Our hosting customers run databases held wholly in memory and need one computer larger than a four-processor machine.
We want to offer an 8U eight-socket server for the 19-inch racks that they already own.

1. Volume is 1,500 servers a year. It is a premium product: reliability and quick service come before price.
2. Rack: 355.6 mm of height, 482.6 mm face, screws 465.1 mm apart, 450 mm between posts. Nothing may reach more than 1,050 mm behind the rack face or 100 mm in front of it, cables included, so that the doors shut.
3. Nothing lifted into the rack as one piece may exceed 50 kg.
4. It hangs on our own rails, which start 100 mm behind the rack face and need 7 mm a side beside the lowest 80 mm. They take headed pins 22 and 54 mm above the underside, at 245, 421, 651 and 856 mm behind the rack face, and one at 128 mm back and 90 mm up.
5. Eight 350 W processors, cases below 85 °C, and 128 memory slots.
6. Sixteen drives, 69.85 x 100.45 x 15 mm, and at least twelve full-height PCIe card positions (120 x 18.42 mm brackets).
7. Room air is 10 to 35 °C. It enters at the front and leaves at the rear at most 20 °C warmer, even with one fan stopped.
8. Mains is 230 V from two feeds. The server must run on with one feed lost and one more power supply failed.
9. Drives change from the front and power supplies from the rear, while running and without tools. A drive's catch must let go below 30 N.
10. A tug or knock on a front cable must not unplug it.
11. Screen, keyboard, serial and management network connect at the front.
12. We punch, bend and rivet sheet metal and assemble electronics. The volume won't pay for large press tools; small dies and simple moulds are acceptable.

---

**What the brief adds up to**

Four processors with their share of the rest give 4 x 350 W, plus 64 memory modules at 10 W, 8 regulators at 12 W, 8 drives at 12 W and 12 fans at 40 W: 2,712 W. I design for 2,760 W per half machine, before the power supplies' own losses. In a 35 °C room, a 20 °C rise then needs 2,760 / (1.15 x 1,005 x 20) = 0.119 m³/s, or 119 l/s.

**Dividing the machine**

1. *Two 4U chassis, joined by cables.* The server weighs 81 kg, so a single 8U box breaks the 50 kg limit. Two halves average 40.5 kg. Each is 175 mm high on a 177.8 mm pitch, 352.8 mm in all.
2. *Nearly the same chassis twice.* Only the lower one has the user ports. The upper one has plain versions of the front wall and port cage.
3. *A body that steps in for the rails.* The base is 435 mm wide, which leaves 7.5 mm a side between the posts. Separate upper wall panels step out above the rails, and the covers over them are 448 mm wide.

**Four processors in 4U**

4. *Two boards, one above the other.* A processor with sixteen memory positions at 7.5 mm pitch takes about 199 mm of width, so two fit abreast and four don't. Two rows on one floor would add the board's 230 mm to a 924 mm depth. That makes 1,154 mm, over the limit, and the rear pair would breathe warmed air.
5. *The upper board on a steel tray.* The tray rests on tabs turned in from the walls and is screwed to two posts. One board design serves both levels.
6. *Sprung heat sinks.* Each spring gives 79,000 x 1.8⁴ / (8 x 8.2³ x 4.5) = 42 N/mm. Pressed 4 mm, four of them give about 670 N. The screws stop on shoulders, so the assembler can't change that force. A 4.76 mm steel plate under the board takes the pull.
7. *More fins on the upper pair.* The upper board stands largely behind the closed brow, so its air has to turn upward. Heat pipes carry heat to rear fin blocks, which add 38% to the plate area of the main fins.
8. *A moulded baffle over each board.* Its dam closes the space above the memory and ends 1.5 mm over the modules, so that air goes through the sinks and between the modules. A dam down to the slots would starve a board's 32 modules, which give off 320 W.

**Air with a fan stopped**

9. *Twelve 60 mm fans, two high and six wide.* Three 120 mm fans would also fit the width, but one stopped would take a third of them. Here it takes a twelfth, and some air leaks back through it. Free flow is 12 x 37.8 = 454 l/s, nearly four times those 119 l/s, before the resistance of fins and perforations.

**Power through two faults**

10. *Six 1,800 W supplies a chassis, three on each feed.* With a feed and one more supply gone, two remain: 3,600 W. Four supplies would leave one, and 1,800 W is too little.
11. *Copper busbars, 28 x 2.28 mm.* 2,760 W at 12 V is 230 A. At the 4.5 mm bolt hole, 230 / (23.5 x 2.28) = 4.3 A/mm².

**Ten cables behind a closed rack door**

12. *Ports set back.* Eight link cables and two sideband cables join the chassis. The link ports stand 30 mm behind the rack face, and their cables reach 77 mm in front of it. With the ports level with the face they would reach 107 mm. The sideband cables reach furthest, about 85 mm.
13. *One retainer for eight plugs.* Two jack screws a plug would mean sixteen screws a chassis. Instead a hinged hood swings down, and its fingers stand 0.3 mm in front of the plugs. One thumbscrew holds it. The plugs' own latches hold as well.
14. *Arms for the USB cables.* A USB socket holds its plug by friction only, so a tug on the bare cable would pull it out. Two arms of 1.9 mm steel on the port cage reach 58 mm forward, past the plugs, and each cable is strapped to one. Three hook-and-loop straps come in the box. A 100 N pull on the arm with two cables bends its flange, across the two rivet holes, with 100 x 7.5 / (11.8 x 1.9² / 6) = 106 N/mm², which the steel bears. Sideways the arm is weaker: 100 N at its slot, 47 mm out from the flange, would give 100 x 47 / (18 x 1.9² / 6) = 434 N/mm² and bend it for good.

**Reaching what wears out**

15. *Drives behind two hinged doors.* Each door covers four bays and opens 110 degrees after one captive thumbscrew. The moulded carrier has a 16 x 2.2 mm sprung catch that must drop 1.1 mm. Pressed at its pad, it needs 6 x 2,400 x 14.2 x 1.1 / (18² x (3 x 28.5 - 18)), about 10 N.
16. *Covers that part at a seam.* Pins run in slots sloped at 35 degrees, so the front cover goes forward and up, and the rear one back and up. A flush latch holds the front cover and two thumbscrews the rear.
17. *Fans in pairs.* Each holder lifts out by a loop, and its plug finds the header by itself.

**Making it at 1,500 a year**

- Base, walls, tray and most cages: 1.21 mm galvanised steel, punched on the turret and bent. Bends have an inside radius of one thickness, and embossed walls slope at 45 degrees.
- Ears, rear cover, latch parts, hinge brackets, cable arms and riser stands: laser cut, then bent or formed.
- Doors, fillers, sideband brackets, drive sleeves and tray posts: small progressive dies, since most of these shapes repeat in each chassis.
- Carriers, baffles, fan holders and operator panel: PC-ABS V0 mouldings with draft.
- Sink bases: copper bar, sawn, drilled and ground where they meet the processor. Fins: folded aluminium, nickel plated for soldering.
- Film overlays: polycarbonate, cut on steel-rule dies.
- Bought: processors, memory, drives, fans, supplies, connectors, cables, hinges, heat pipes and fasteners.

**Order of assembly**

1. Press standoffs into the base; rivet in posts, riser stands and rear wall; set the drive cages in place.
2. Fit the front wall, link module (the lower one with its cable arms riveted on), brow, ears and upper wall panels. The rivets of front wall and ears also hold the drive cages.
3. Fit the supply cages, supply backplane, power board and busbars.
4. Add risers, fillers and the sideband card.
5. Screw down the lower board, ready populated, plug in its cables while they can be reached, and lay on its baffle. Add the tray and repeat above.
6. Add fans, supplies, drives, doors and retainer; lay the other inner cables and close the covers.
7. Rack both chassis, plug in the ten cables and close the retainers. Strap any USB cable to its arm.

**Check against the brief**

- Rack fit: met. 352.8 mm high of 355.6, 482.6 mm face, screws 465.1 mm apart, 448 mm body between posts 450 mm apart.
- Reach: met. 924 mm of 1,050 behind the face, to the supply handles, with 150 mm behind the inlets for mains plugs and cords, and about 85 mm of 100 in front as routed. The cables' bend radius is to be tested.
- Lifted mass: met without cards, 40.5 kg on average against 50 kg. The lower chassis is heavier only by its user ports, their board and the arms, a small part of the 9.5 kg left. The cards' mass has yet to be added.
- Rails: met. Behind the ears there is 7.5 mm a side up to 81 mm, where 7 mm up to 80 mm is needed, with pins at the given points.
- Eight sockets: met. Case below 85 °C: to be tested in 35 °C room air with all memory fitted, because the open space under the baffle's dam lets air slip past the sinks. The sockets' contact force is to be tested too.
- 128 memory slots: met. Four boards with two processors each, and sixteen slots a processor, make 4 x 2 x 16 = 128, all fitted. The regulators' sinks stand 8 mm behind the slots, so that the latches can open.
- Sixteen drives: met, 2 chassis x 2 doors x 4 bays. Card positions: **missed**. There is room for sixteen, but the risers still lack their card sockets. Each of the eight risers needs two, and their cabling to the processor boards, with power for the cards, has to be worked out; usable card length is to be tested, and the cards' own heat comes on top of the 2,760 W. The model that follows has neither the sockets nor the cards' power yet, and this holds up its release.
- Air rise with one fan stopped: to be tested with all memory and cards fitted. At 3,600 W, the most that two supplies can feed, a chassis needs 156 l/s, a third of the fans' free flow, and somewhat more for the supplies' losses.
- Feed and supply lost: the supplies suffice, with 3,600 W against 2,760 W. That leaves at most 840 W a chassis for the cards. The busbars would then carry 300 A, or 5.6 A/mm², and the leads to each processor board carry (2 x 350 + 32 x 10 + 4 x 12) / 12 = 89 A; how warm they, the busbars' joints and the power board get is to be tested.
- Service without tools: met. A thumbscrew and a catch free each drive, a sprung latch each supply. Catch: met by calculation, about 10 N against 30 N.
- Cable tug: to be tested. The arms for the USB cables bear 100 N straight forward by the sum above, but the same force sideways would bend them, so they must be made thicker or braced before release. Whether the plugs then stay in after a sideways knock, and how firmly a strap grips its cable, has to be shown. The sideband plugs have only their own latches. A pull on an end link cable loads one narrow side of the hood's flange, its weak point; the stress there has to be worked out, and the flange strengthened if it would yield.
- Front connections: met, on the lower chassis, with VGA, three USB, serial and RJ45 ports.
- Cost: not costed.

I accept these trade-offs:
- The carrier has no lever, so the hand takes the connector's full force.
- The fans have no speed leads and always run at full speed.
- The retainer must be held up by hand.
- Work inside means stopping the server and unplugging the ten cables. The upper chassis comes out before the lower one is opened.

design.py (build123d, millimetres) builds the pieces and their assembly, and ends with product, the parts list, where each made piece names the folder of its shop programs. Its other words: bodies: what moves as one, the first standing still; joins: how the copies of a body hold; joints: a tree, each at 0 in the pose drawn; stops: copies that meet at the end of a range; cables: drawn only; order: each copy with the way it comes from, and how far; show: about six seconds of the product at work; stands: false if it is held, hung or bolted down; mounted: what a wall, door or bench holds; part_of: the larger machine; limbs: a latch, tab or flap that bends as part of its piece; yearly: how many are made in a year; spec: the ratings, loads, sizes and flows of such a product; tools: tool points with their payload. Part 1 of 3:

FILE: design.py
"""Eight-socket rack server: two 4U chassis, joined at the front by ten cables."""
from collections import defaultdict
from contextlib import contextmanager
from math import acos, cos, degrees, radians, sin, tan

from build123d import *

# Chassis pieces are drawn from the middle of the rack face, at the underside of their chassis.

# Sheet and fasteners
T, THIN, STOUT, THICK, EAR_T, FILM = 1.21, 0.91, 1.9, 2.28, 2.66, 0.5
H, BEND = T / 2, 2 * T  # to the middle of the sheet; from an outer face to the start of its bend
RIVET_HOLE, SINK_D, SINK_DEPTH, M3, M3_CLEAR, CLINCH_HOLE, COLLAR_H = 3.1, 4.9, 0.9, 3, 3.4, 4.2, 1
GRIP, BARB, BEZEL = 0.09, 0.7, 0.8  # oversize of a pressed shank; barb and rim of snap-in parts
RIB_W, RIB_H, WAVE = 17, 3.5, 0.5  # stiffening ribs; a wave washer, pressed
SIDES = (-1, 1)

# Body
PITCH, TOP, FRONT, REAR, END = 177.8, 175, 23.5, 865, 900
WALL, SIDE, COVER = 217.5, 222.2, 224  # half widths: at the rails, above them, over the covers
INNER, ROOF, EAVES = WALL - T, TOP - T, TOP - BEND  # eaves: below the covers' bends
RAIL_PINS = [(y, z) for y in (245, 421, 651, 856) for z in (22, 54)] + [(128, 90)]
STEP_Z, STEP_Y, BAND_Z, BAND_Y = 86, 152, 157, 104
PANEL_FIELDS = [(180, 298, 90), (308, 505, 90), (623, 651, 97), (714, 742, 97)]  # from, to, bottom; the first two parted
PANEL_TOP = 152
FLOOR_RIBS, RIB_X = (245, 268, 440, 472, 592, 614), 197
PANEL_RIVETS = [(195, 113), (285, 113), (285, 140), (482, 118)] + [(y, z) for y in (637, 728) for z in (108, 140)]

# Ears, rack 19: face 482.6, screws 465.1 apart
EAR_X, EAR_H, EAR_LEG, RACK_SCREW, RACK_HOLE = 241.3, 166, 90, (232.55, 20.8), 7
HANDLE_X, HANDLE_Z, HANDLE_OUT, HANDLE_D, HANDLE_R = 229, (71, 135), 26, 7.938, 10  # clear of the ear's bend
HANDLE_SINK, HANDLE_TAP = 6.72, 8  # ISO 10642 M3
RACK_THREAD, UNRACK = 10, 2880

# Covers and latch
SEAM, SKIRT_Z, LIP_Z, COVER_PIN_Z, RAMP = 710, 160, 169.5, 167, 35
FRONT_PINS, REAR_PINS = (98, 360, 660), (740, 870)  # in ramped slots
COVER_SCREW, COVER_OFF, LATCH_SWING, RAIL_TRAVEL = (158, 166), 400, 98, 1300
LATCH_Y, LEVER_W, PIVOT = (500, 590), 22, (510.5, 166)
CUP_Y, CUP_Z, CUP_GAP, KEEPER_Y, KEEPER_Z = (495, 566), 158, 0.6, 573.3, 155
CUP_RIVETS = [(s * 20.5, y) for s in SIDES for y in (503, 558)]

# Front
WALL_Y, CHEEK_X, LEDGE_Z = 49, 170, 121
SLOT_PITCH, SLOT_W, SLOT_H, BRACKET_W, BRACKET_H, BRACKET_SCREW = 20.32, 12, 102, 18.42, 120, 6.2  # PCIe full-height bracket
FRONT_SLOTS = [s * (135.4 + k * SLOT_PITCH) for s in SIDES for k in (0, 1)]
SIDEBAND_X, SIDEBAND_Z, CARD_X, CARD_SCREWS = -135.4 + SLOT_PITCH, (52, 86), -7, (22, 110)
MESH_AF, MESH_PITCH = 2.75, 4
BLANK_X, BLANK_Z, BLANK_DEPTH = (52, 157), (127.5, 169), 4.5  # sloped walls
BROW_RIVETS, BRACKET_RIVETS = [(s * 163.3, 166) for s in SIDES], [(s * 42, 166) for s in SIDES] + [(0, 148)]
STRIP_Z, BROW_END_RIVET, CHEEK_RIVET_Y = 154.8, (34, 160.5), 41.5
FRONT_FOOT_Y, FRONT_FOOT_RIVETS = 36, [(x, 41.5) for x in (-146, 0, 146)]
TAG_X, TAG_W, TAG_T, TAG_PULL = 103, 32, 2, 40

# Doors, stock hinges and thumbscrews
STRIKE = 4  # height of the standoff that a door closes on
DOOR_Y = FRONT - STRIKE
KNUCKLE, HINGE_L, SWING, LEAF_HOLE, LEAF_HOLES, FIXED_HOLE = 2.4, 24, 110, 7, (-8, 0, 8), 10.5
HINGE_X, HINGE_Y = CHEEK_X + KNUCKLE, DOOR_Y + 2 * T - KNUCKLE
DOOR_Z, DOOR_H, DOOR_X, HINGE_DZ, DOOR_SCREW = 83.5, 162, (171.5, 215.5), 65, (193, 76)
VENT_X, VENT_PITCH, VENT = 177.7, (10, 17.1), (5.6, 12.4)
FERRULE_D, THUMB_THREAD, UNSCREW = 5, 5, 2880

# Drive bays for the 2.5-inch drive: 69.85 x 100.45 x 15, M3 at 14 and 90.6
DRIVE, DRIVE_HOLES, DRIVE_HOLE_X, DRIVE_ACROSS = (15, 100.45, 69.85), (14, 90.6), -4.5, 61.72
CARRIER_Y, CARRIER_W, CARRIER_H, DRIVE_Y, BARB_Y = 26, 16, 73.9, 61, 40
CATCH_T, CATCH_PAD, CATCH_SWING, SHELF_Z = 2.2, (9, 7), 5, 21  # thumb pad: length, drop
DRIVE_END = DRIVE_Y + DRIVE[1]
BAY_X, BAY_PITCH, TIER, SLEEVE_Y, BACKPLANE_Y = 193, 17.7, 76.7, 35.5, 167
TIERS = [T + TIER / 2, T + 1.5 * TIER]
LIP_RIVET, TAB_SCREW, SAS_X = (75, 30), 31, -4
EAR_RIVETS = [(LIP_RIVET[0], z + s * LIP_RIVET[1]) for z in TIERS for s in SIDES] + [BROW_END_RIVET]

# Link module
LINK_X, LINK_Z, LINK_PITCH, LINK_BLOCK = 10, 88.5, 26.5, 55
BLOCKS = [LINK_X + s * LINK_BLOCK for s in SIDES]
PORTS = [x + (k - 1.5) * LINK_PITCH for x in BLOCKS for k in range(4)]
CAGE_Y, CAGE_W, CAGE_Z, NOSE = 30, 224, 34, (21, 30, 20)
BLOCK_SCREWS = [(s * 38, z) for s in SIDES for z in (66.5, 112)]
NOSE_BARB, SIDEBAND_NOSE = 8, (8, 21, 12)
CAGE_TOP_RIVETS, CAGE_LOW_RIVETS = [(-60, 41), (80, 41)], [(LINK_X + s * 100, 62) for s in SIDES]
HOOD_Y, HOOD_Z, HOOD_W, COMB_Z, FINGER_Z, NOTCH_W = -32.5, 119, 225, 110.5, 99.5, 11
PLUG_Y, BOOT = HOOD_Y + T + 0.3, 6
FLAP_X, FLAP_Z, FLAP_HINGE_X, FLAP_SCREW_Z, FLAP_FIELD, FLAP_SUNK = 48.5, 159, 20.5, 140, (-31, 31, 126, 148, 4), 1
FLAP_Y = DOOR_Y + T - STOUT
HOOD_RIVETS = [(s * 39, z) for s in SIDES for z in (125.5, 132.5)]
CROSSING = (4, 5, 0, 1, 6, 7, 2, 3)  # the lower port for each upper port

# User ports: x, z, width, height
IO_Z, CARD_T, BOARD_T = CAGE_Z + 5, 1.6, 2.4
IO_TOP = IO_Z + CARD_T
RJ45, USB_PAIR, USB = (-56, IO_TOP + 6.75, 16, 13.5), (15, IO_TOP + 7.75, 13.2, 15.5), (66, IO_TOP + 3, 13.2, 6)
VGA, SERIAL, DIAG, CONSOLE = (40, IO_TOP + 6.3, 17, 9), (-10.5, 20.5, 17, 9), (-62, 21, 12, 12), (69, 19.5, 65, 15)
DSUB_SCREW, CONSOLE_SCREW, POWER_BUTTON, ID_BUTTON = 12.5, 37.5, (-20, 13, 8, 3), (1, 7, 7, 1)
IO_PORTS = {"RJ45 jack": RJ45, "USB pair": USB_PAIR, "USB port": USB, "VGA port": VGA}
IO_POSTS = [(-35, 58), (88, 58), (-70, 98), (88, 98)]
ARM_X, ARM_Z, ARM_TIP, ARM_H, ARM_RIVET = (2, 78), 49, -28, 18, (7.5, 5)  # arms that the USB cables are strapped to
ARM_RIVETS = [(x + s * ARM_RIVET[0], ARM_Z + k * ARM_RIVET[1]) for s, x in zip(SIDES, ARM_X) for k in SIDES]

# Processor boards: outlines, heights and sink sizes
LIFT, TRAY_Z, TRAY_X = 7, 88, 213.5
BOARD_X, BOARD_Y, TONGUE_X, TONGUE_Y = 206, (275, 505), 105, 163
BOARD_POSTS = [(s * 95, 172) for s in SIDES] + [(x, y) for x in (-198, 0, 198) for y in (283, 497)]
TRAY_LANCES, TRAY_RIBS, POST_SCREWS, POST_RIVET = (320, 450), (299, 325, 455, 481), (150, 517), 10
CPU_X, CPU_Y, CPU, SOCKET, CPU_SEAT = 101, 360, (56.5, 77.5, 4.5), (62, 82, 5.5), 3.5
SKIM, SINK_HOLE = 0.1, 6  # ground off the bar
BACK_T, SINK_THREAD = 4.76, 9
SINK, SINK_SCREWS = (76.2, 116, 7.938 - SKIM), [(i * 29, j * 50) for i in SIDES for j in SIDES]
SINK_Z = CPU_SEAT + CPU[2]
FIN_T, FIN_PITCH, FINS, REAR_FINS = 0.3, 1.8, (42, 84, 54), (29, 30, 42)  # count, length, height
PIPE_D, PIPE_R, GROOVE, PIPES, REAR_FIN_AT = 6, 18, 6.35, ((4, 49), (12, 37)), (34, 99)  # pipes: x, rise
PIPE_Z, FIN_HOLE = SINK[2] - PIPE_D / 2, PIPE_D + 0.05
REAR_FIN_Z = SINK[2] + FINS[2] - REAR_FINS[2]
SPRING = dict(wire=1.8, outer=10, active_coils=4.5, free_length=19, fitted_length=15)
SHOULDER = SINK_Z + SINK[2] + SPRING["fitted_length"] - THICK
REGULATOR, REGULATORS = (56, 18, 8), [(s * 45, 99) for s in SIDES]  # about each socket; the memory slots' latches open toward them
COOLER, COOLER_BASE, COOLER_FIN, COOLER_FINS = (56, 28, 12), 2.4, 1.2, 12
DIMM, DIMM_NOTCH, DIMM_Y, DIMM_SLOT, DIMM_SEAT = (1.27, 133.35, 31.25), 13.1, 366, (6.3, 142, 6), 2  # DDR5 module
DIMM_X = [c * CPU_X + s * (44 + 7.5 * k) for c in SIDES for s in SIDES for k in range(8)]
BAFFLE_Z, BAFFLE_T, BAFFLE_LEG = 71.5, 2.4, (204, 330)

FAN, FAN_HOLES, FAN_PITCH, FAN_Y, FAN_Z, FAN_FLOOR = (60, 56), 50, 66.5, (592, 651.5), (53.5, 116.5), 21.2  # fan 60
FAN_HOLE, FAN_FLANGE, PLUG_PEG = 3.5, 4, 4
FAN_PINS = [(s * FAN_HOLES / 2, z + s * FAN_HOLES / 2) for z in FAN_Z for s in SIDES]
FAN_X = [(k - 2.5) * FAN_PITCH for k in range(6)]
FAN_MID, HOLDER_T, FAN_RIVET = sum(FAN_Y) / 2, 2.2, (12, (38, 70))
HOLDER_Y = FAN_Y[1] - 0.4 - HOLDER_T  # the face that the fans lie on
FAN_RIVETS = [(y, z) for y in (FAN_Y[0] - FAN_RIVET[0], FAN_Y[1] + FAN_RIVET[0]) for z in FAN_RIVET[1]]
PDB_Y, PDB_POSTS = (528, 686), [(x, y) for x in (-196, -66, 66, 196) for y in (537, 677)]
PSU, PSU_X, PSU_Y, PSU_Z, PSU_CARD, PSU_BARB = (86, 195, 40), 45.3, 705, (48.8, 90.5, 132.2), 8.5, 880
INLET, PSU_SWING = (-18, 22, 30, 22), 5
BAY_HALF = PSU[0] / 2 + 0.4 + T
MIDPLANE_Y, CHEEK_SCREW, CHEEK_FOOT, REAR_WINDOW_Z = 694, (8, (69, 152)), (8.5, (720, 835)), 44
BUS_X, BUS_W, BUS_Y, BUS_Z = 20, 28, 675, 30
REAR_LEDGE, REAR_SLOTS = 158, [s * (143.5 + k * SLOT_PITCH) for s in SIDES for k in (0, 1)] + [107]
REAR_FOOT_RIVETS, REAR_RIVETS = [(x, 855) for x in (-190, -110, 110, 190)], [(855, z) for z in (38, 140)]
RISER, RISER_POST, RISER_Z, STAND_Z = (44, 130), 58, 16, 47.7
FRONT_RISER, REAR_RISER, STAND_RIVET = (135.4 + SLOT_PITCH / 2, 149), (143.5 + SLOT_PITCH / 2, 765), 45

# Cable headers on the boards
LINK_HEADERS, DATA_HEADERS = [(s * 85, y) for s in SIDES for y in (235, 258)], [(x, 180) for x in (-65, -35, 0, 35, 65)] + [(s * 150, 493) for s in SIDES]
BOARD_INLET, BOARD_FEEDS, DRIVE_FEEDS = (-50, 493), [(-50, 555), (50, 555)], [(s * 170, 555) for s in SIDES]
BACKPLANE_INLET, RISER_INLET, SIDEBAND_INLET, IO_INLET, PANEL_HEADER_Y = 14, 46, (112, 69), (20, 118), 124
HEADER_H, POWER_HEADER_H, POLE, LEADS = 9, 13, 13.5, {-1: "red plastic", 1: "black plastic"}

# ---------------------------------------------------------------- features
X, Y, Z = Vector(1, 0, 0), Vector(0, 1, 0), Vector(0, 0, 1)
AXES = {"x": (Plane.YZ, X), "y": (Plane.XZ, Y), "z": (Plane.XY, Z)}
CUT = Mode.SUBTRACT


@contextmanager
def pad(axis, start, end, taper=0, mode=Mode.ADD):
    """Sketch across an axis (or on a plane), then extrude from start to end along it."""
    plane, way = AXES[axis] if isinstance(axis, str) else (axis, axis.z_dir)
    with BuildSketch(Plane(plane.origin + way * start, plane.x_dir, plane.z_dir)) as sketch:
        yield
    extrude(sketch.sketch, abs(end - start), dir=way * (end - start), taper=taper, mode=mode)


def pocket(axis, start, end):
    return pad(axis, start, end, mode=CUT)


def span(u0, u1, v0, v1, r=0, mode=Mode.ADD):
    """A rectangle by its edges."""
    with Locations(((u0 + u1) / 2, (v0 + v1) / 2)):
        size = abs(u1 - u0), abs(v1 - v0)
        RectangleRounded(*size, r, mode=mode) if r else Rectangle(*size, mode=mode)


def window(u, v, w, h, r=0, play=0):
    span(u - w / 2 - play, u + w / 2 + play, v - h / 2 - play, v + h / 2 + play, r)


def discs(points, d, mode=Mode.ADD):
    with Locations(*points):
        Circle(d / 2, mode=mode)


def hexagons(points, across, rotation=30):
    with Locations(*points):
        RegularPolygon(across / 2, 6, major_radius=False, rotation=rotation)


def outline(*points):
    with BuildLine() as line:
        Polyline(*points, close=True)
    make_face(line.edges())


def field(u0, u1, v0, v1, pitch=MESH_PITCH, skip=()):
    """Staggered hole centres that keep clear of the windows (u, v, width, height) in skip."""
    row = pitch * cos(radians(30))
    points = [(u0 + (i + j % 2 / 2) * pitch, v0 + j * row) for j in range(int((v1 - v0) / row) + 1) for i in range(int((u1 - u0) / pitch + 1 - j % 2 / 2))]
    return [(u, v) for u, v in points if all(abs(u - a) > w / 2 + pitch or abs(v - b) > h / 2 + pitch for a, b, w, h in skip)]


def bent(axis, middle, start, end, t=T):
    """Sheet along a middle line, bent at an inside radius of one thickness."""
    at, *corners, tip = map(Vector, middle)
    with pad(axis, start, end):
        with BuildLine() as line:
            for corner, beyond in zip(corners, corners[1:] + [tip]):
                before, after = (corner - at).normalized(), (beyond - corner).normalized()
                setback = 1.5 * t * tan(radians(before.get_angle(after)) / 2)
                leg = Line(at, corner - before * setback)
                at = corner + after * setback
                TangentArc(leg @ 1, at, tangent=before)
            Line(at, tip)
        trace(line.edges(), line_width=t)


def emboss(axis, face, height, *fields, t=T):
    """Fields (u0, u1, v0, v1, r at the root) raised from a face, with walls at 45 degrees."""
    for start, mode in ((face, Mode.ADD), (face - t * height / abs(height), CUT)):
        with pad(axis, start, start + height, taper=45, mode=mode):
            for edges in fields:
                span(*edges)


def collars(axis, face, way, points, t=T):
    """Drawn collars, tapped M3."""
    with pad(axis, face, face + way * COLLAR_H):
        discs(points, M3 + t)
    with pocket(axis, face - way * t, face + way * COLLAR_H):
        discs(points, M3)


def countersinks(axis, face, way, points):
    """Holes for flush rivets; way leads from the face into the sheet."""
    with pocket(axis, face, face + way * T):
        discs(points, RIVET_HOLE)
    with pad(axis, face, face + way * SINK_DEPTH, taper=45, mode=CUT):
        discs(points, SINK_D)


def lances(axis, face, way, roots, width, length):
    """Tabs turned up square; a root is (u, v, direction of its window in degrees)."""
    places = [Location((u, v), angle) for u, v, angle in roots]
    with pocket(axis, face, face - way * T), Locations(*places):
        span(0, length, -width / 2, width / 2)
    with pad(axis, face - way * T, face + way * (length - H)), Locations(*places):
        Rectangle(T, width)


def bridges(face, xs, z, length=16, width=4, height=2.5):
    """Straps that stand out toward -y, each cut free along both sides."""
    for root, mode in ((face, Mode.ADD), (face + T, CUT)):
        with pad("z", z - width / 2, z + width / 2, mode=mode), Locations(*[(x, root - height / 2) for x in xs]):
            Trapezoid(length, height, 45, rotation=180)


def ribs(face, height, ys):
    emboss("z", face, height, *[(-RIB_X, RIB_X, y - RIB_W / 2, y + RIB_W / 2, RIB_W / 2 - 1) for y in ys])


def barbs(y, z):
    """Above and below a body that goes in along y; their square faces stand at y."""
    with pad("x", -1.5, 1.5):
        for s in SIDES:
            outline((y, s * (z - 0.5)), (y + 3, s * (z - 0.5)), (y + 3, s * z), (y, s * (z + BARB)))


def barb_seats(xs, y, z, height):
    with pocket("y", y - 0.1, y + 3.5):
        for x in xs:
            window(x, z, 4, height + 2 * BARB, play=0.2)


def turned(*steps):
    """A round part along z, from (diameter, from, to) steps."""
    with BuildPart() as part:
        for d, start, end in steps:
            with pad("z", start, end):
                Circle(d / 2)
    return part.part


# ---------------------------------------------------------------- body
POST_RIVETS = [(s * POST_RIVET, y) for s in SIDES for y in POST_SCREWS]
CHEEK_RIVETS = [(c * PSU_X + s * (BAY_HALF - CHEEK_FOOT[0]), y) for c in SIDES for s in SIDES for y in CHEEK_FOOT[1]]
STAND_RIVETS = [(s * REAR_RISER[0], REAR_RISER[1] + k * STAND_RIVET) for s in SIDES for k in SIDES]
RISER_POSTS = [(s * FRONT_RISER[0], FRONT_RISER[1] + k * RISER_POST) for s in SIDES for k in SIDES]


def make_base():
    with BuildPart() as part:
        bent("y", [(H - WALL, ROOF), (H - WALL, H), (WALL - H, H), (WALL - H, ROOF)], FRONT, REAR)
        with pocket("x", -WALL, WALL):
            span(FRONT, FRONT + 3, EAVES, ROOF)
            discs(RAIL_PINS, CLINCH_HOLE)
            discs(PANEL_RIVETS + EAR_RIVETS, RIVET_HOLE)
        with pocket("z", 0, T):
            discs(BOARD_POSTS + PDB_POSTS + RISER_POSTS, CLINCH_HOLE)
        countersinks("z", 0, 1, FRONT_FOOT_RIVETS + REAR_FOOT_RIVETS + POST_RIVETS + CHEEK_RIVETS + STAND_RIVETS)
        for s in SIDES:
            countersinks("x", s * WALL, -s, FAN_RIVETS + REAR_RIVETS)
            lances("x", s * INNER, -s, [(y, TRAY_Z - H, 90) for y in TRAY_LANCES], 20, 10)
        lances("z", T, 1, [(x, WALL_Y + T + THIN + 0.5 + H, 90) for x in FRONT_SLOTS + [SIDEBAND_X]], 8, 6)  # behind the brackets' tips
        ribs(T, RIB_H, FLOOR_RIBS)
    return part.part


def make_wall_panel(s):
    """The wider upper wall, with sloped lower and front edges; a sheet of its own."""
    middle, drop, knee = s * (SIDE - H), 3.55, 1.5 * T * tan(radians(22.5))
    with BuildPart() as part:
        with pad("x", s * SIDE, s * (SIDE - T)):
            outline((FRONT, EAVES), (FRONT, BAND_Z), (BAND_Y, BAND_Z), (STEP_Y, STEP_Z), (REAR, STEP_Z), (REAR, BAND_Z), (END, BAND_Z), (END, EAVES))
            for pins, angle in ((FRONT_PINS, 180 - RAMP), (REAR_PINS, RAMP)):
                with Locations(*[Location((y, COVER_PIN_Z), angle) for y in pins]), Locations((10, 0)):
                    SlotCenterToCenter(20, M3_CLEAR, mode=CUT)
        corners = Vector(0, BAND_Y, BAND_Z), Vector(0, STEP_Y, STEP_Z), Vector(0, REAR, STEP_Z)
        for a, b, relief in zip(corners, corners[1:], (3, 0)):
            bent(Plane(a, x_dir=X, z_dir=b - a), [(middle, -1), (middle, knee), (middle - s * drop, knee + drop)], relief, (b - a).length)
        emboss("x", s * (SIDE - T), s * (WALL + T - SIDE), *[(a, b, low, PANEL_TOP, 6) for a, b, low in PANEL_FIELDS])
        with pocket("x", s * WALL, s * SIDE):
            discs(PANEL_RIVETS, RIVET_HOLE)
    return part.part

def make_ear(s):
    with BuildPart() as part:
        bent("z", [(s * (WALL + EAR_T / 2), EAR_LEG), (s * (WALL + EAR_T / 2), EAR_T / 2), (s * EAR_X, EAR_T / 2)], 0, EAR_H, EAR_T)
        fillet(part.edges().filter_by(Axis.Y).group_by(Axis.X)[-1 if s > 0 else 0], 3)
        with pocket("x", s * WALL, s * (WALL + EAR_T)):
            discs(EAR_RIVETS, RIVET_HOLE)
        with pocket("y", 0, EAR_T):
            discs([(s * RACK_SCREW[0], RACK_SCREW[1])], RACK_HOLE)
        with Locations(*[Plane((s * HANDLE_X, EAR_T, z), z_dir=Y) for z in HANDLE_Z]):
            CounterSinkHole(M3_CLEAR / 2, HANDLE_SINK / 2, EAR_T, 90)
    return part.part


def make_ear_overlay():
    with BuildPart() as part:
        with pad("y", -FILM / 2, FILM / 2):
            span(WALL + 3, EAR_X, 0, EAR_H, 3)
            for x, z, d in [(HANDLE_X, z, 9) for z in HANDLE_Z] + [(*RACK_SCREW, 11)]:
                with Locations((x - 10, z)):
                    SlotCenterToCenter(20, d, mode=CUT)
    return part.part


def make_handle():
    low, high = HANDLE_Z
    with BuildPart() as part:
        with BuildLine():
            FilletPolyline((0, 0, low), (0, -HANDLE_OUT, low), (0, -HANDLE_OUT, high), (0, 0, high), radius=HANDLE_R)
        with BuildSketch(Plane.XZ):
            discs([(0, low)], HANDLE_D)
        sweep()
        with pocket("y", 0, -HANDLE_TAP):
            discs([(0, low), (0, high)], M3)
    return part.part


def cover_sheet(start, end, pins):
    bent("y", [(H - COVER, SKIRT_Z), (H - COVER, TOP - H), (COVER - H, TOP - H), (COVER - H, SKIRT_Z)], start, end)
    with pocket("x", -COVER, COVER):
        discs([(y, COVER_PIN_Z) for y in pins], M3)

def make_front_cover():
    with BuildPart() as part:
        cover_sheet(FRONT + T, SEAM, FRONT_PINS)
        bent("x", [(FRONT + 5, TOP - H), (FRONT - H, TOP - H), (FRONT - H, LIP_Z)], -WALL - 3, WALL + 3)
        emboss("z", ROOF, -0.6, (-40, 40, 70, 385, 4))
        with pocket("z", ROOF, TOP):
            span(-LEVER_W / 2 - 0.5, LEVER_W / 2 + 0.5, *LATCH_Y)
        countersinks("z", TOP, -1, CUP_RIVETS)
    return part.part


def make_rear_cover():
    with BuildPart() as part:
        cover_sheet(SEAM + 0.8, END - BEND, REAR_PINS)
        for s in SIDES:
            bent("x", [(END - 6, TOP - H), (END - H, TOP - H), (END - H, SKIRT_Z)], s * 94, s * WALL)
        with pocket("y", END - T, END):
            discs([(s * COVER_SCREW[0], COVER_SCREW[1]) for s in SIDES], FERRULE_D)
    return part.part


def make_latch_cup():
    x = LEVER_W / 2 + CUP_GAP + H
    half = [(x, CUP_Z + H), (x, ROOF - H), (26, ROOF - H)]
    with BuildPart() as part:
        bent("y", [(-u, v) for u, v in half[::-1]] + half, *CUP_Y)
        with pocket("z", ROOF - T, ROOF):
            discs(CUP_RIVETS, RIVET_HOLE)
        with pocket("x", -x - H, x + H):
            discs([PIVOT], RIVET_HOLE)
    return part.part


def make_latch_lever():
    """Its two teeth draw the cover home and drop behind the keeper; their faces stand square to the pivot, so load can't lift them."""
    x, (y, z), tip, rest = LEVER_W / 2 - H, PIVOT, LATCH_Y[1] - 0.5, CUP_Z + T
    with BuildPart() as part:
        bent("y", [(-x, z - 4), (-x, TOP - H), (x, TOP - H), (x, z - 4)], y - 4.5, tip)
        for s in SIDES:
            with pad("x", s * (x - H), s * (x + H)):
                outline((y + 15, z), (y + 15, rest), (KEEPER_Y + 1.9, rest), (KEEPER_Y + 0.5, KEEPER_Z - 3), (KEEPER_Y + 2.5, KEEPER_Z - 6), (KEEPER_Y + 6, KEEPER_Z - 6), (KEEPER_Y + 8, z))
        with pocket("x", -LEVER_W, LEVER_W):
            discs([PIVOT], RIVET_HOLE)
        with pocket("z", ROOF, TOP), Locations((0, 553)):
            SlotOverall(30, 11, rotation=90)
    return part.part


# ---------------------------------------------------------------- front
def slot_windows(xs, ledge):
    for x in xs:
        span(x - SLOT_W / 2, x + SLOT_W / 2, ledge - 5 - SLOT_H, ledge - 5)


def dsub_cutout(port):
    window(*port, play=0.3)
    discs([(port[0] + s * DSUB_SCREW, port[1]) for s in SIDES], M3_CLEAR)


def make_front_wall(primary):
    y, x, back = WALL_Y + H, CHEEK_X - H, WALL_Y + T
    left, right = LINK_X - CAGE_W / 2 - 0.2, LINK_X + CAGE_W / 2 + 0.2
    beads = [SIDEBAND_X - SLOT_PITCH / 2] + [s * FRONT_RISER[0] for s in SIDES]
    tag = TAG_X - TAG_W / 2 - 0.3, TAG_X + TAG_W / 2 + 0.3
    with BuildPart() as part:
        bent("z", [(-x, FRONT + T + BEND), (-x, y), (x, y), (x, FRONT + T + BEND)], T + BEND, LEDGE_Z)
        for s in SIDES:
            with pad("x", s * CHEEK_X, s * (CHEEK_X - T)):
                span(FRONT + T + BEND, back - BEND, T, ROOF)
                span(FRONT + T, back - BEND, T, BAND_Z)
            bent("z", [(s * x, FRONT + 8), (s * x, FRONT + T + H), (s * (BLANK_X[1] + 1.5), FRONT + T + H)], BAND_Z + 3, ROOF - 1.8)
        for start, end in ((4 - CHEEK_X, tag[0]), (tag[1], CHEEK_X - 4)):
            bent("x", [(y, 8), (y, T + H), (FRONT_FOOT_Y, T + H)], start, end)
        with pocket("y", WALL_Y, back):
            span(left, right, CAGE_Z - BEND, LEDGE_Z)
        for u, v in CAGE_LOW_RIVETS:
            bent("x", [(y, CAGE_Z - 6), (y, CAGE_Z - H), (v + 6, CAGE_Z - H)], u - 7, u + 7)
        with pocket("z", 0, CAGE_Z):
            discs(FRONT_FOOT_RIVETS + CAGE_LOW_RIVETS, RIVET_HOLE)
        with pocket("x", -CHEEK_X, CHEEK_X):
            discs([(CHEEK_RIVET_Y, z) for z in TIERS] + [(HINGE_Y + FIXED_HOLE, DOOR_Z + s * HINGE_DZ) for s in SIDES], RIVET_HOLE)
        with pocket("y", FRONT, FRONT + 3):
            discs(BROW_RIVETS, RIVET_HOLE)
        emboss("y", WALL_Y, -0.8, *[(u - 3.1, u + 3.1, 14, LEDGE_Z - 6, 3) for u in beads])
        skip = [(u, CAGE_Z - 2, 14, 2) for u, v in CAGE_LOW_RIVETS]
        with pocket("y", WALL_Y - 1, back):
            slot_windows(FRONT_SLOTS + [SIDEBAND_X], LEDGE_Z)
            with Locations(*[(u, 20.5 + 5.5 * k) for u in beads for k in range(17)]):
                Rectangle(2, 3.5)
            discs([(u, 9) for u in beads + FRONT_SLOTS], 2)
            if primary:
                window(*DIAG, play=-BEZEL)
                window(*CONSOLE, play=0.2)
                discs([(CONSOLE[0] + s * CONSOLE_SCREW, CONSOLE[1]) for s in SIDES], M3_CLEAR)
                dsub_cutout(SERIAL)
                skip += [(DIAG[0] - 4, 24, 20, 16), (SERIAL[0] + 6, 24, 46, 16), (*CONSOLE[:2], 79, 13.5)]
            hexagons(field(left + 2, right + 2, 7.7, 29, skip=skip), MESH_AF)
    return part.part


def make_brow():
    """The upper front, with two sunk blanks and the strikes of doors and retainer."""
    y, x, leaf_z = FRONT + H, CHEEK_X - 1.5, FLAP_Z + KNUCKLE - H
    with BuildPart() as part:
        bent("x", [(y, EAVES), (y, LEDGE_Z + H), (WALL_Y, LEDGE_Z + H)], -x, x)
        for s in SIDES:
            bent("z", [(s * (CHEEK_X + 16), y), (s * (INNER - H), y), (s * (INNER - H), BROW_END_RIVET[0] + 7)], STRIP_Z, EAVES)
        with pad("y", FRONT, FRONT + T):
            span(-CHEEK_X - 20, CHEEK_X + 20, DOOR_Z + HINGE_DZ + HINGE_L / 2 + 0.7, EAVES)
        emboss("y", FRONT + T, BLANK_DEPTH, *[(s * BLANK_X[0], s * BLANK_X[1], *BLANK_Z, 5.5) for s in SIDES])
        emboss("y", FRONT, -1, (-4.5, 4.5, FLAP_Z - 7, FLAP_Z + 6, 4.4))
        collars("z", LEDGE_Z, -1, [(u, WALL_Y + T - BRACKET_SCREW) for u in FRONT_SLOTS + [SIDEBAND_X]])
        with pocket("z", LEDGE_Z, LEDGE_Z + T):
            discs(CAGE_TOP_RIVETS, RIVET_HOLE)
        with pocket("x", -INNER, INNER):
            discs([BROW_END_RIVET], RIVET_HOLE)
        with pocket("y", FRONT, FRONT + T):
            discs(BROW_RIVETS + BRACKET_RIVETS, RIVET_HOLE)
            discs([(0, FLAP_SCREW_Z)] + [(s * DOOR_SCREW[0], DOOR_Z + DOOR_SCREW[1]) for s in SIDES], CLINCH_HOLE)
            for u in (-FLAP_HINGE_X, FLAP_HINGE_X):
                window(u, leaf_z, HINGE_L, T, play=0.3)
                hexagons(field(u - 12, u + 12, 164.7, 169) + field(u - 8, u + 8, 134, 142), MESH_AF)
    return part.part


def make_hinge_bracket():
    """Behind the brow; two tabs up and one down take the push on the open retainer"""
    half, tab, face = STOUT / 2, 8, FRONT + T
    z, y, x = FLAP_Z + KNUCKLE - T - half, face + half, BRACKET_RIVETS[1][0]
    with BuildPart() as part:
        with pad("z", z - half, z + half):
            span(-x - tab, x + tab, face + 2 * STOUT, face + 20)
            for s in SIDES:
                span(s * (tab + 3), s * (x - tab - 3), face + 0.5, face + 10)
            discs([(s * FLAP_HINGE_X, HINGE_Y + FIXED_HOLE) for s in SIDES], RIVET_HOLE, CUT)
        for u, v in BRACKET_RIVETS:
            bent("x", [(y + 8, z), (y, z), (y, v + (5 if v > z else -5))], u - tab, u + tab, STOUT)
        with pocket("y", y - half, y + half):
            discs(BRACKET_RIVETS, RIVET_HOLE)
    return part.part


def make_door():
    """Drawn as the right door, about its middle height; turned over, it is the left one."""
    (inner, outer), y, (w, h), (dx, dz) = DOOR_X, DOOR_Y + H, VENT, VENT_PITCH
    with BuildPart() as part:
        with pad("y", DOOR_Y, DOOR_Y + T):
            span(HINGE_X + 3, outer - BEND, -DOOR_H / 2, DOOR_H / 2, 1.5)
            span(inner, HINGE_X + 6, 13 - HINGE_DZ, HINGE_DZ - 13, 1)
        bent("z", [(outer - 5, y), (outer - H, y), (outer - H, DOOR_Y + 5)], -70, 70)
        with pocket("y", DOOR_Y, DOOR_Y + T):
            for column, (first, count) in enumerate(((-30.3, 5), (-71.8, 9), (-63.3, 9), (-71.8, 9))):
                for z in (first + k * dz for k in range(count)):
                    span(VENT_X + column * dx - w / 2, VENT_X + column * dx + w / 2, max(z - h / 2, -71), min(z + h / 2, 71.3), 1)
            discs([(DOOR_SCREW[0], s * DOOR_SCREW[1]) for s in SIDES], FERRULE_D)
            discs([(HINGE_X + LEAF_HOLE, s * HINGE_DZ) for s in SIDES], RIVET_HOLE)
        pegs = [(HINGE_X + LEAF_HOLE, s * HINGE_DZ + k) for s in SIDES for k in LEAF_HOLES[::2]]
        with pad("y", DOOR_Y + T, DOOR_Y + T + 0.6):  # half-shears that key the hinges
            discs(pegs, 2.9)
        with pocket("y", DOOR_Y, DOOR_Y + 0.6):
            discs(pegs, 2.9)
    return part.part


def bracket_blank():
    """PCIe bracket, 120 x 18.42, about its face on the wall at the ledge."""
    bent("x", [(THIN / 2, 8 - BRACKET_H), (THIN / 2, THIN / 2), (-10.5, THIN / 2)], -BRACKET_W / 2, BRACKET_W / 2, THIN)
    with pad("y", 0, THIN):
        span(-5.1, 5.1, -BRACKET_H, 12 - BRACKET_H, 1)
    with pocket("z", 0, THIN):
        discs([(0, -BRACKET_SCREW)], M3_CLEAR)


def make_slot_filler():
    with BuildPart() as part:
        bracket_blank()
        with pocket("y", 0, THIN):
            hexagons([(4.85 * i, -9 - 5.6 * (k + abs(i) / 2)) for i in (-1, 0, 1) for k in range(18)], 4.2, 0)
    return part.part


def make_sideband_bracket():
    top, x = LEDGE_Z + T, CARD_X - THIN / 2
    with BuildPart() as part:
        bracket_blank()
        with pocket("y", 0, THIN):
            for z in SIDEBAND_Z:
                window(0, z - top, *SIDEBAND_NOSE[:2], play=0.8)
            for z in CARD_SCREWS:
                span(-BRACKET_W, CARD_X + THIN + 1, z - top - 6.5, z - top + 6.5)
        for z in CARD_SCREWS:
            bent("z", [(0, THIN / 2), (x, THIN / 2), (x, 13)], z - top - 5, z - top + 5, THIN)
        collars("x", CARD_X - THIN, -1, [(8, z - top) for z in CARD_SCREWS], THIN)
    return part.part


def make_link_cage(primary):
    y, x, low, high = CAGE_Y + H, CAGE_W / 2 - H, CAGE_Z + H, LEDGE_Z - H
    left, right = LINK_X - CAGE_W / 2 + BEND, LINK_X + CAGE_W / 2 - BEND
    with BuildPart() as part:
        bent("x", [(WALL_Y, high), (y, high), (y, low), (106 if primary else 70, low)], left, right)
        bent("z", [(LINK_X - x, 56), (LINK_X - x, y), (LINK_X + x, y), (LINK_X + x, 56)], CAGE_Z + BEND, LEDGE_Z - BEND)
        with pocket("z", LEDGE_Z - T, LEDGE_Z):
            discs(CAGE_TOP_RIVETS, RIVET_HOLE)
        with pocket("z", CAGE_Z, CAGE_Z + T):
            discs(CAGE_LOW_RIVETS, RIVET_HOLE)
            if primary:
                discs(IO_POSTS, CLINCH_HOLE)
        with pocket("y", CAGE_Y, CAGE_Y + T):
            for u in PORTS:
                window(u, LINK_Z, *NOSE[:2], play=0.8)
            discs([(u + a, z) for u in BLOCKS for a, z in BLOCK_SCREWS], M3_CLEAR)
            skip = [(u, 50, 1, 30) for u in (-72, 96)]
            if primary:
                for port in (RJ45, USB_PAIR, USB):
                    window(*port, play=0.2)
                dsub_cutout(VGA)
                discs(ARM_RIVETS, RIVET_HOLE)
                skip = [(-62, 50, 24, 30), (-5, 50, 8, 30), (30, 50, 46, 30), (66, 43, 30, 8), (86, 50, 8, 30), (-20, 61, 70, 1)]
            hexagons(field(left + 5, right - 4, 41, 59, skip=skip), MESH_AF)
    return part.part


def make_cable_arm():
    """Drawn as the right arm, about its middle height; turned over, it is the left one. Straps pass through its slot."""
    y, half = CAGE_Y - STOUT / 2, ARM_H / 2
    with BuildPart() as part:
        bent("z", [(12, y), (0, y), (0, ARM_TIP)], -half, half, STOUT)
        fillet(part.edges().filter_by(Axis.X).group_by(Axis.Y)[0], 4)
        with pocket("y", CAGE_Y - STOUT, CAGE_Y):
            discs([(ARM_RIVET[0], k * ARM_RIVET[1]) for k in SIDES], RIVET_HOLE)
        with pocket("x", -STOUT, STOUT):
            window(ARM_TIP + 10, 0, 12, 5, 2)
    return part.part


def comb(inset, top):
    """The retainer's nine fingers, which stand before the plugs."""
    half = HOOD_W / 2 - BEND
    edges = [LINK_X - half] + [x + s * NOTCH_W / 2 for x in PORTS for s in SIDES] + [LINK_X + half]
    span(edges[0] + inset, edges[-1] - inset, COMB_Z + inset, top)
    for a, b in zip(edges[::2], edges[1::2]):
        span(a + inset, b - inset, FINGER_Z + inset, COMB_Z + 5, 4.5 - inset)


def make_hood():
    z, x, half = HOOD_Z - H, HOOD_W / 2 - H, HOOD_W / 2 - BEND
    with BuildPart() as part:
        bent("y", [(LINK_X - x, COMB_Z - 3), (LINK_X - x, z), (LINK_X + x, z), (LINK_X + x, COMB_Z - 3)], HOOD_Y + BEND, FLAP_Y - BEND)
        bent("x", [(HOOD_Y + 6, z), (HOOD_Y + H, z), (HOOD_Y + H, COMB_Z)], LINK_X - half, LINK_X + half)
        with pad("y", HOOD_Y, HOOD_Y + T):
            comb(0, HOOD_Z - BEND)
        bent("x", [(FLAP_Y - 6, z), (FLAP_Y - H, z), (FLAP_Y - H, FLAP_FIELD[2] - 1)], -FLAP_X, FLAP_X)
        with pad("y", FLAP_Y - T, FLAP_Y):
            for s in SIDES:
                span(s * FLAP_FIELD[1], s * FLAP_X, FLAP_FIELD[2] - 2, HOOD_RIVETS[1][1] + 5)
        with pocket("y", FLAP_Y - T, FLAP_Y):
            discs(HOOD_RIVETS, RIVET_HOLE)
        with pocket("x", -HOOD_W, HOOD_W), Locations(*[(HOOD_Y + 10 + 8 * k, COMB_Z + 1) for k in range(5)]):
            Rectangle(5, 3.5)
        with pocket("z", HOOD_Z - T, HOOD_Z):
            hexagons(field(LINK_X - 102, LINK_X + 102, HOOD_Y + 10, 10, 8.5), 5)
    return part.part


def make_hood_overlay():
    with BuildPart() as part:
        with pad("y", HOOD_Y - FILM, HOOD_Y):
            comb(0.8, HOOD_Z - 0.7)
    return part.part


FLAP_RIVETS = [(s * FLAP_HINGE_X + k, FLAP_Z - LEAF_HOLE) for s in SIDES for k in LEAF_HOLES[::2]]


def make_retainer_plate():
    with BuildPart() as part:
        with pad("y", FLAP_Y, DOOR_Y + T):
            span(-FLAP_X, FLAP_X, HOOD_Z + 1.5, FLAP_Z - 3, 4)
            span(-7.5, 7.5, FLAP_Z - 8, FLAP_Z, mode=CUT)
        emboss("y", DOOR_Y + T, FLAP_SUNK, FLAP_FIELD, t=STOUT)
        with pocket("y", FLAP_Y, FRONT):
            discs(HOOD_RIVETS + FLAP_RIVETS, RIVET_HOLE)
            discs([(0, FLAP_SCREW_Z), (9, 131.5)], FERRULE_D)
            with Locations(*[(s * u, v) for s in SIDES for u, v in ((15.5, 138), (23.5, 138), (39, 145))]):
                SlotOverall(9.5, 5, rotation=90)
    return part.part


def make_info_tag():
    stop = WALL_Y + T + TAG_PULL
    with BuildPart() as part:
        with pad("z", T, T + TAG_T):
            window(TAG_X, (FRONT_FOOT_Y + stop) / 2, TAG_W, stop - FRONT_FOOT_Y + 2)
            for y in (FRONT_FOOT_Y - 4, stop + 4):
                window(TAG_X, y, TAG_W + 6, 8, 1)
    return part.part


def make_console():
    """Operator panel, about the back of the front wall."""
    w, h = CONSOLE[2:]
    with BuildPart() as part:
        with pad("y", 0, 1.5):
            RectangleRounded(2 * CONSOLE_SCREW + 8, h + 3, 1)
        with pad("y", 0, -1.5):
            Rectangle(w, h)
        with pad("y", 1.5, 9, taper=1):
            discs([(s * CONSOLE_SCREW, 0) for s in SIDES], 6)
        with pad("y", 0, 9, taper=0.5, mode=CUT):
            discs([(s * CONSOLE_SCREW, 0) for s in SIDES], 2.35)
        with pocket("y", -2, 2):
            for x, *size in (POWER_BUTTON, ID_BUTTON):
                window(x, 0, *size, play=-BEZEL)
    return part.part

# ---------------------------------------------------------------- drive bays
def make_drive_sleeve():
    """Two upright bays, about their middle height, with guides, latch windows and backplane tabs."""
    web, lip, deck = CHEEK_X + H, INNER - H, TIER / 2 - H
    with BuildPart() as part:
        bent("y", [(lip, 13 - deck), (lip, -deck), (web, -deck), (web, deck), (lip, deck), (lip, deck - 13)], SLEEVE_Y, BACKPLANE_Y - BEND)
        for s in SIDES:
            bent("x", [(BACKPLANE_Y - 6, s * deck), (BACKPLANE_Y - H, s * deck), (BACKPLANE_Y - H, s * (TAB_SCREW - 4.5))], BAY_X - 7, BAY_X + 7)
            lances("z", s * (deck - H), -s, [(BAY_X + k * BAY_PITCH, y, 180 if k > 0 else 0) for k in (-1, 0, 1) for y in (57, 140)], 14, 3)
        collars("y", BACKPLANE_Y - T, -1, [(BAY_X, s * TAB_SCREW) for s in SIDES])
        with pocket("z", -TIER, TIER):
            for s in SIDES:
                window(BAY_X + s * BAY_PITCH / 2, BARB_Y + 2.2, 10, 5.6)
        with pocket("x", web - H, web + H):
            discs([(CHEEK_RIVET_Y, 0)], RIVET_HOLE)
        with pocket("x", lip - H, lip + H):
            discs([(LIP_RIVET[0], s * LIP_RIVET[1]) for s in SIDES], RIVET_HOLE)
    return part.part


def carrier_vents():
    window(0, -25, 11, 14, 2)
    with Locations((0, 3)), GridLocations(6, 6, 2, 6):
        Rectangle(4, 4)


def make_drive_carrier():
    top, rail, y, end, root = CARRIER_H / 2, DRIVE[2] / 2 + 0.15, CARRIER_Y, DRIVE_END - 6, DRIVE_Y - 2
    knee, thumb = y + CATCH_PAD[0], top - CATCH_PAD[1]
    with BuildPart() as part:
        for side in (-CARRIER_W / 2, CARRIER_W / 2):
            with pad("x", DRIVE_HOLE_X, side, taper=0.5):
                outline((y, -top), (end, -top), (end, -rail), (y + 2, -rail), (y + 2, SHELF_Z), (DRIVE_Y, SHELF_Z), (DRIVE_Y, rail), (end, rail), (end, top),
                        (knee, top), (knee, thumb), (y, thumb), (y, thumb - CATCH_T), (knee + CATCH_T, thumb - CATCH_T), (knee + CATCH_T, top - CATCH_T),
                        (root, top - CATCH_T), (root, SHELF_Z + 2), (y, SHELF_Z + 2))
        with pad("x", DRIVE_HOLE_X, 4):
            outline((BARB_Y, top - 0.5), (BARB_Y + 4.5, top - 0.5), (BARB_Y + 4.5, top - 0.1), (BARB_Y + 1, top + 1.3), (BARB_Y, top + 1.3))
        for s in SIDES:
            with pad("z", s * (rail + 0.5), s * (rail - 0.9)):
                discs([(DRIVE_HOLE_X, DRIVE_END - u) for u in DRIVE_HOLES], 2.8)
        with pocket("y", y, y + 2):
            carrier_vents()
    return part.part


def make_drive_backplane():
    """About the middle of a drive cage; its face toward the drives is z = 0."""
    with BuildPart() as part:
        with pad("z", 0, BOARD_T):
            Rectangle(41, 2 * TIER - 4)
            discs([(0, i * TIER / 2 + j * TAB_SCREW) for i in SIDES for j in SIDES], 3.2, CUT)
            with Locations((-SAS_X - BAY_PITCH / 2, 0)), GridLocations(1, TIER, 1, 2):
                RectangleRounded(7, 36, 2, mode=CUT)
    return part.part

# ---------------------------------------------------------------- processors
def make_processor_board():
    (y0, y1), (leg_x, leg_y) = BOARD_Y, BAFFLE_LEG
    half = [(TONGUE_X, TONGUE_Y), (TONGUE_X, y0), (BOARD_X, y0), (BOARD_X, leg_y - 6), (leg_x - 1.5, leg_y - 6), (leg_x - 1.5, leg_y + 6), (BOARD_X, leg_y + 6), (BOARD_X, y1)]
    with BuildPart() as part:  # the same board serves below and above
        with BuildSketch() as sketch:
            outline(*half, *[(-x, y) for x, y in half[::-1]])
            fillet(sketch.vertices(), 1)
            discs(BOARD_POSTS, 3.2, CUT)
            discs([(s * CPU_X + x, CPU_Y + y) for s in SIDES for x, y in SINK_SCREWS], 4.3, CUT)
        extrude(amount=BOARD_T)
    return part.part


def make_socket_plate(thickness, opening, hole):
    with BuildPart() as part:
        with pad("z", 0, thickness):
            RectangleRounded(*SINK[:2], 4)
            RectangleRounded(*opening, mode=CUT)
            discs(SINK_SCREWS, hole, CUT)
    return part.part


def make_bolster():
    return make_socket_plate(THICK, (SOCKET[0] + 2, SOCKET[1] + 2, 1.2), 4.3)


def make_back_plate():
    """Takes the four springs' pull; its epoxy coat insulates it from the board."""
    return make_socket_plate(BACK_T, (28, 40, 5), 4)


def make_sink_base(grooved):
    with BuildPart() as part:
        with pad("z", 0, SINK[2]):
            Rectangle(*SINK[:2])
            discs(SINK_SCREWS, SINK_HOLE, CUT)
        if grooved:
            with pocket("y", -SINK[1], SINK[1]), Locations(*[(s * x, SINK[2]) for s in SIDES for x, rise in PIPES]):
                SlotOverall(2 * PIPE_D, GROOVE, rotation=90)
    return part.part


def make_fins(count, length, height, holes=()):
    """Zipper fins, stacked along z, flanged at top and bottom."""
    width = (count - 1) * FIN_PITCH + FIN_T
    with BuildPart() as part:
        with pad("x", 0, length):
            span(0, height, 0, width)
            with Locations((height / 2, width / 2)), GridLocations(1, FIN_PITCH, 1, count - 1):
                Rectangle(height - 2 * FIN_T, FIN_PITCH - FIN_T, mode=CUT)
        for d, mode in ((FIN_HOLE + 2 * FIN_T, Mode.ADD), (FIN_HOLE, CUT)) if holes else ():
            with pad("z", 0, width, mode=mode):
                discs(holes, d)
    return part.part


def make_regulator_sink():
    w, length, h = COOLER
    with BuildPart() as part:
        with pad("y", -length / 2, length / 2):
            span(-w / 2, w / 2, 0, COOLER_BASE)
            with Locations((0, h / 2)), GridLocations((w - COOLER_FIN) / (COOLER_FINS - 1), 1, COOLER_FINS, 1):
                Rectangle(COOLER_FIN, h)
    return part.part


REAR_FIN_HOLES = [(REAR_FINS[1] / 2, PIPE_Z + rise - REAR_FIN_Z) for x, rise in PIPES]


def make_tray():
    (y0, y1), x = BOARD_Y, TRAY_X - H
    with BuildPart() as part:
        bent("y", [(-x, TRAY_Z + 37), (-x, TRAY_Z + H), (x, TRAY_Z + H), (x, TRAY_Z + 37)], y0 - 5, y1 + 1)
        with pad("z", TRAY_Z, TRAY_Z + T):
            span(-TONGUE_X - 3, TONGUE_X + 3, POST_SCREWS[0] - 7, y0 + 5, 4)
            span(-20, 20, y1 - 10, POST_SCREWS[1] + 7, 4)
        with pocket("z", TRAY_Z, TRAY_Z + T):
            discs(BOARD_POSTS, CLINCH_HOLE)
            discs([(0, y) for y in POST_SCREWS], M3_CLEAR)
        ribs(TRAY_Z, -RIB_H, TRAY_RIBS)
    return part.part


def channel(half_length, top):
    """A C on the floor, open toward -y."""
    bent("x", [(-7, T + H), (9, T + H), (9, top - H), (-7, top - H)], -half_length, half_length)


def make_tray_post():
    with BuildPart() as part:
        channel(18, TRAY_Z)
        collars("z", TRAY_Z - T, -1, [(0, 0)])
        with pocket("z", T, 2 * T):
            discs([(s * POST_RIVET, 0) for s in SIDES], RIVET_HOLE)
        with pocket("y", 8, 10):
            span(-9, 9, 14, TRAY_Z - 13)
    return part.part


def make_baffle():
    (x, y), dam = BAFFLE_LEG, CPU_Y - FINS[1] / 2 + 4
    clear = SINK[0] / 2 + 1
    with BuildPart() as part:
        with pad("z", BAFFLE_Z, BAFFLE_Z + BAFFLE_T):
            span(-x - 1.5, x + 1.5, y - 22, CPU_Y + 50, 2)
        with pad("z", BAFFLE_Z, DIMM_SEAT + DIMM[2] + 1.5, taper=0.5):  # the dam, down to just above the modules
            for a, b in ((-x, -CPU_X - clear), (clear - CPU_X, CPU_X - clear), (CPU_X + clear, x)):
                span(a, b, dam, dam + BAFFLE_T)
        for depth, (y0, y1) in ((0, (y - 16, y + 70)), (-2, (y - 5.5, y + 5.5))):
            with pad("z", BAFFLE_Z, depth, taper=0.5):
                for s in SIDES:
                    span(s * x - 1.3, s * x + 1.3, y0, y1)
    return part.part


# ---------------------------------------------------------------- fans, power, rear
def make_fan_wall():
    """Drawn as the front one, about the middle of the fan row; its tab is the cover latch's keeper."""
    face, x = FAN_Y[0] - FAN_MID, INNER - H
    y, ends, keeper = face - H, face - FAN_RIVET[0] - 6, KEEPER_Y - FAN_MID
    between = [u - FAN_PITCH / 2 for u in FAN_X] + [FAN_X[-1] + FAN_PITCH / 2]
    with BuildPart() as part:
        bent("z", [(-x, ends), (-x, y), (x, y), (x, ends)], LIFT + BOARD_T + 1, ROOF - 0.5)
        with pocket("y", face - T, face):
            span(-18.5, 18.5, KEEPER_Z - BEND - 1.5, ROOF)
            discs([(u, v) for u in FAN_X for v in FAN_Z], FAN[0] - 3)
        bent("x", [(y, KEEPER_Z - 6), (y, KEEPER_Z - H), (keeper - 4, KEEPER_Z - H)], -16, 16)
        with pocket("z", KEEPER_Z - T, KEEPER_Z):
            span(-12, 12, keeper, keeper + 11)
        with pocket("x", -INNER, INNER):
            discs([(face - FAN_RIVET[0], z) for z in FAN_RIVET[1]], RIVET_HOLE)
        lances("y", face, 1, [(u, FAN_FLOOR - H, 90) for u in between], 14, 6)
        lances("y", face, 1, [(u, v, 180 if u > 0 else 0) for u in between for v in (85, 138)], 10, 6)
    return part.part


def make_fan_holder():
    """About the face that its two fans lie on; their leads leave by the slot in its floor, and the loop is the grip."""
    half, top, plug = FAN[0] / 2 + 0.2, FAN_Z[1] + FAN[0] / 2 + 0.2, LIFT + BOARD_T + 7.5
    with BuildPart() as part:
        with pad("y", 0, HOLDER_T):
            span(-half - HOLDER_T, half + HOLDER_T, FAN_FLOOR, top + HOLDER_T, 1)
            span(-7, 7, plug - 5, FAN_FLOOR + 2, 1)
            span(-16, 16, top - 6, ROOF - 3, 6)
            span(-11, 11, top + 4, ROOF - 7, 4, CUT)
            discs([(0, z) for z in FAN_Z], FAN[0] - 3, CUT)
            discs([(0, plug)], PLUG_PEG, CUT)
        with pad("y", 0, -FAN[1] - 0.5, taper=0.5):
            span(-half - HOLDER_T, half + HOLDER_T, FAN_FLOOR, top + HOLDER_T, 1)
        with pad("y", -FAN[1] - 0.5, 0, taper=0.5, mode=CUT):
            span(-half - 0.5, half + 0.5, FAN_Z[0] - half - 0.5, top + 0.5)
        with pad("y", -FAN[1] - 0.5, 0, taper=0.5, mode=CUT):
            window(0, FAN_FLOOR, 32, 10)
        with pocket("y", HOLDER_T, HOLDER_T - 1):
            discs([(0, plug)], PLUG_PEG + 2)
        with Locations(*[Plane((x, HOLDER_T, z), z_dir=Y) for x, z in FAN_PINS]):
            CounterSinkHole(RIVET_HOLE / 2, SINK_D / 2, HOLDER_T, 90)
    return part.part


def make_flat_board(edges, thickness, posts, bolts=(), vents=()):
    with BuildPart() as part:
        with pad("z", 0, thickness):
            span(*edges, 2)
            discs(posts, 3.2, CUT)
            if bolts:
                discs(bolts, 5.4, CUT)
            for vent in vents:
                span(*vent, 3, CUT)
    return part.part


MIDPLANE_SCREWS = [(c * PSU_X + s * (BAY_HALF - CHEEK_SCREW[0]), z) for c in SIDES for s in SIDES for z in CHEEK_SCREW[1]]


def make_power_board():
    return make_flat_board((-BOARD_X, BOARD_X, *PDB_Y), BOARD_T, PDB_POSTS, [(s * BUS_X, BUS_Y) for s in SIDES])


def make_midplane():
    vents = [(s * PSU_X - 24, s * PSU_X + 24, z + 17, z + 33) for s in SIDES for z in PSU_Z]
    return make_flat_board((-92, 92, 16, 171), BOARD_T, MIDPLANE_SCREWS, [(s * BUS_X, BUS_Z) for s in SIDES], vents)
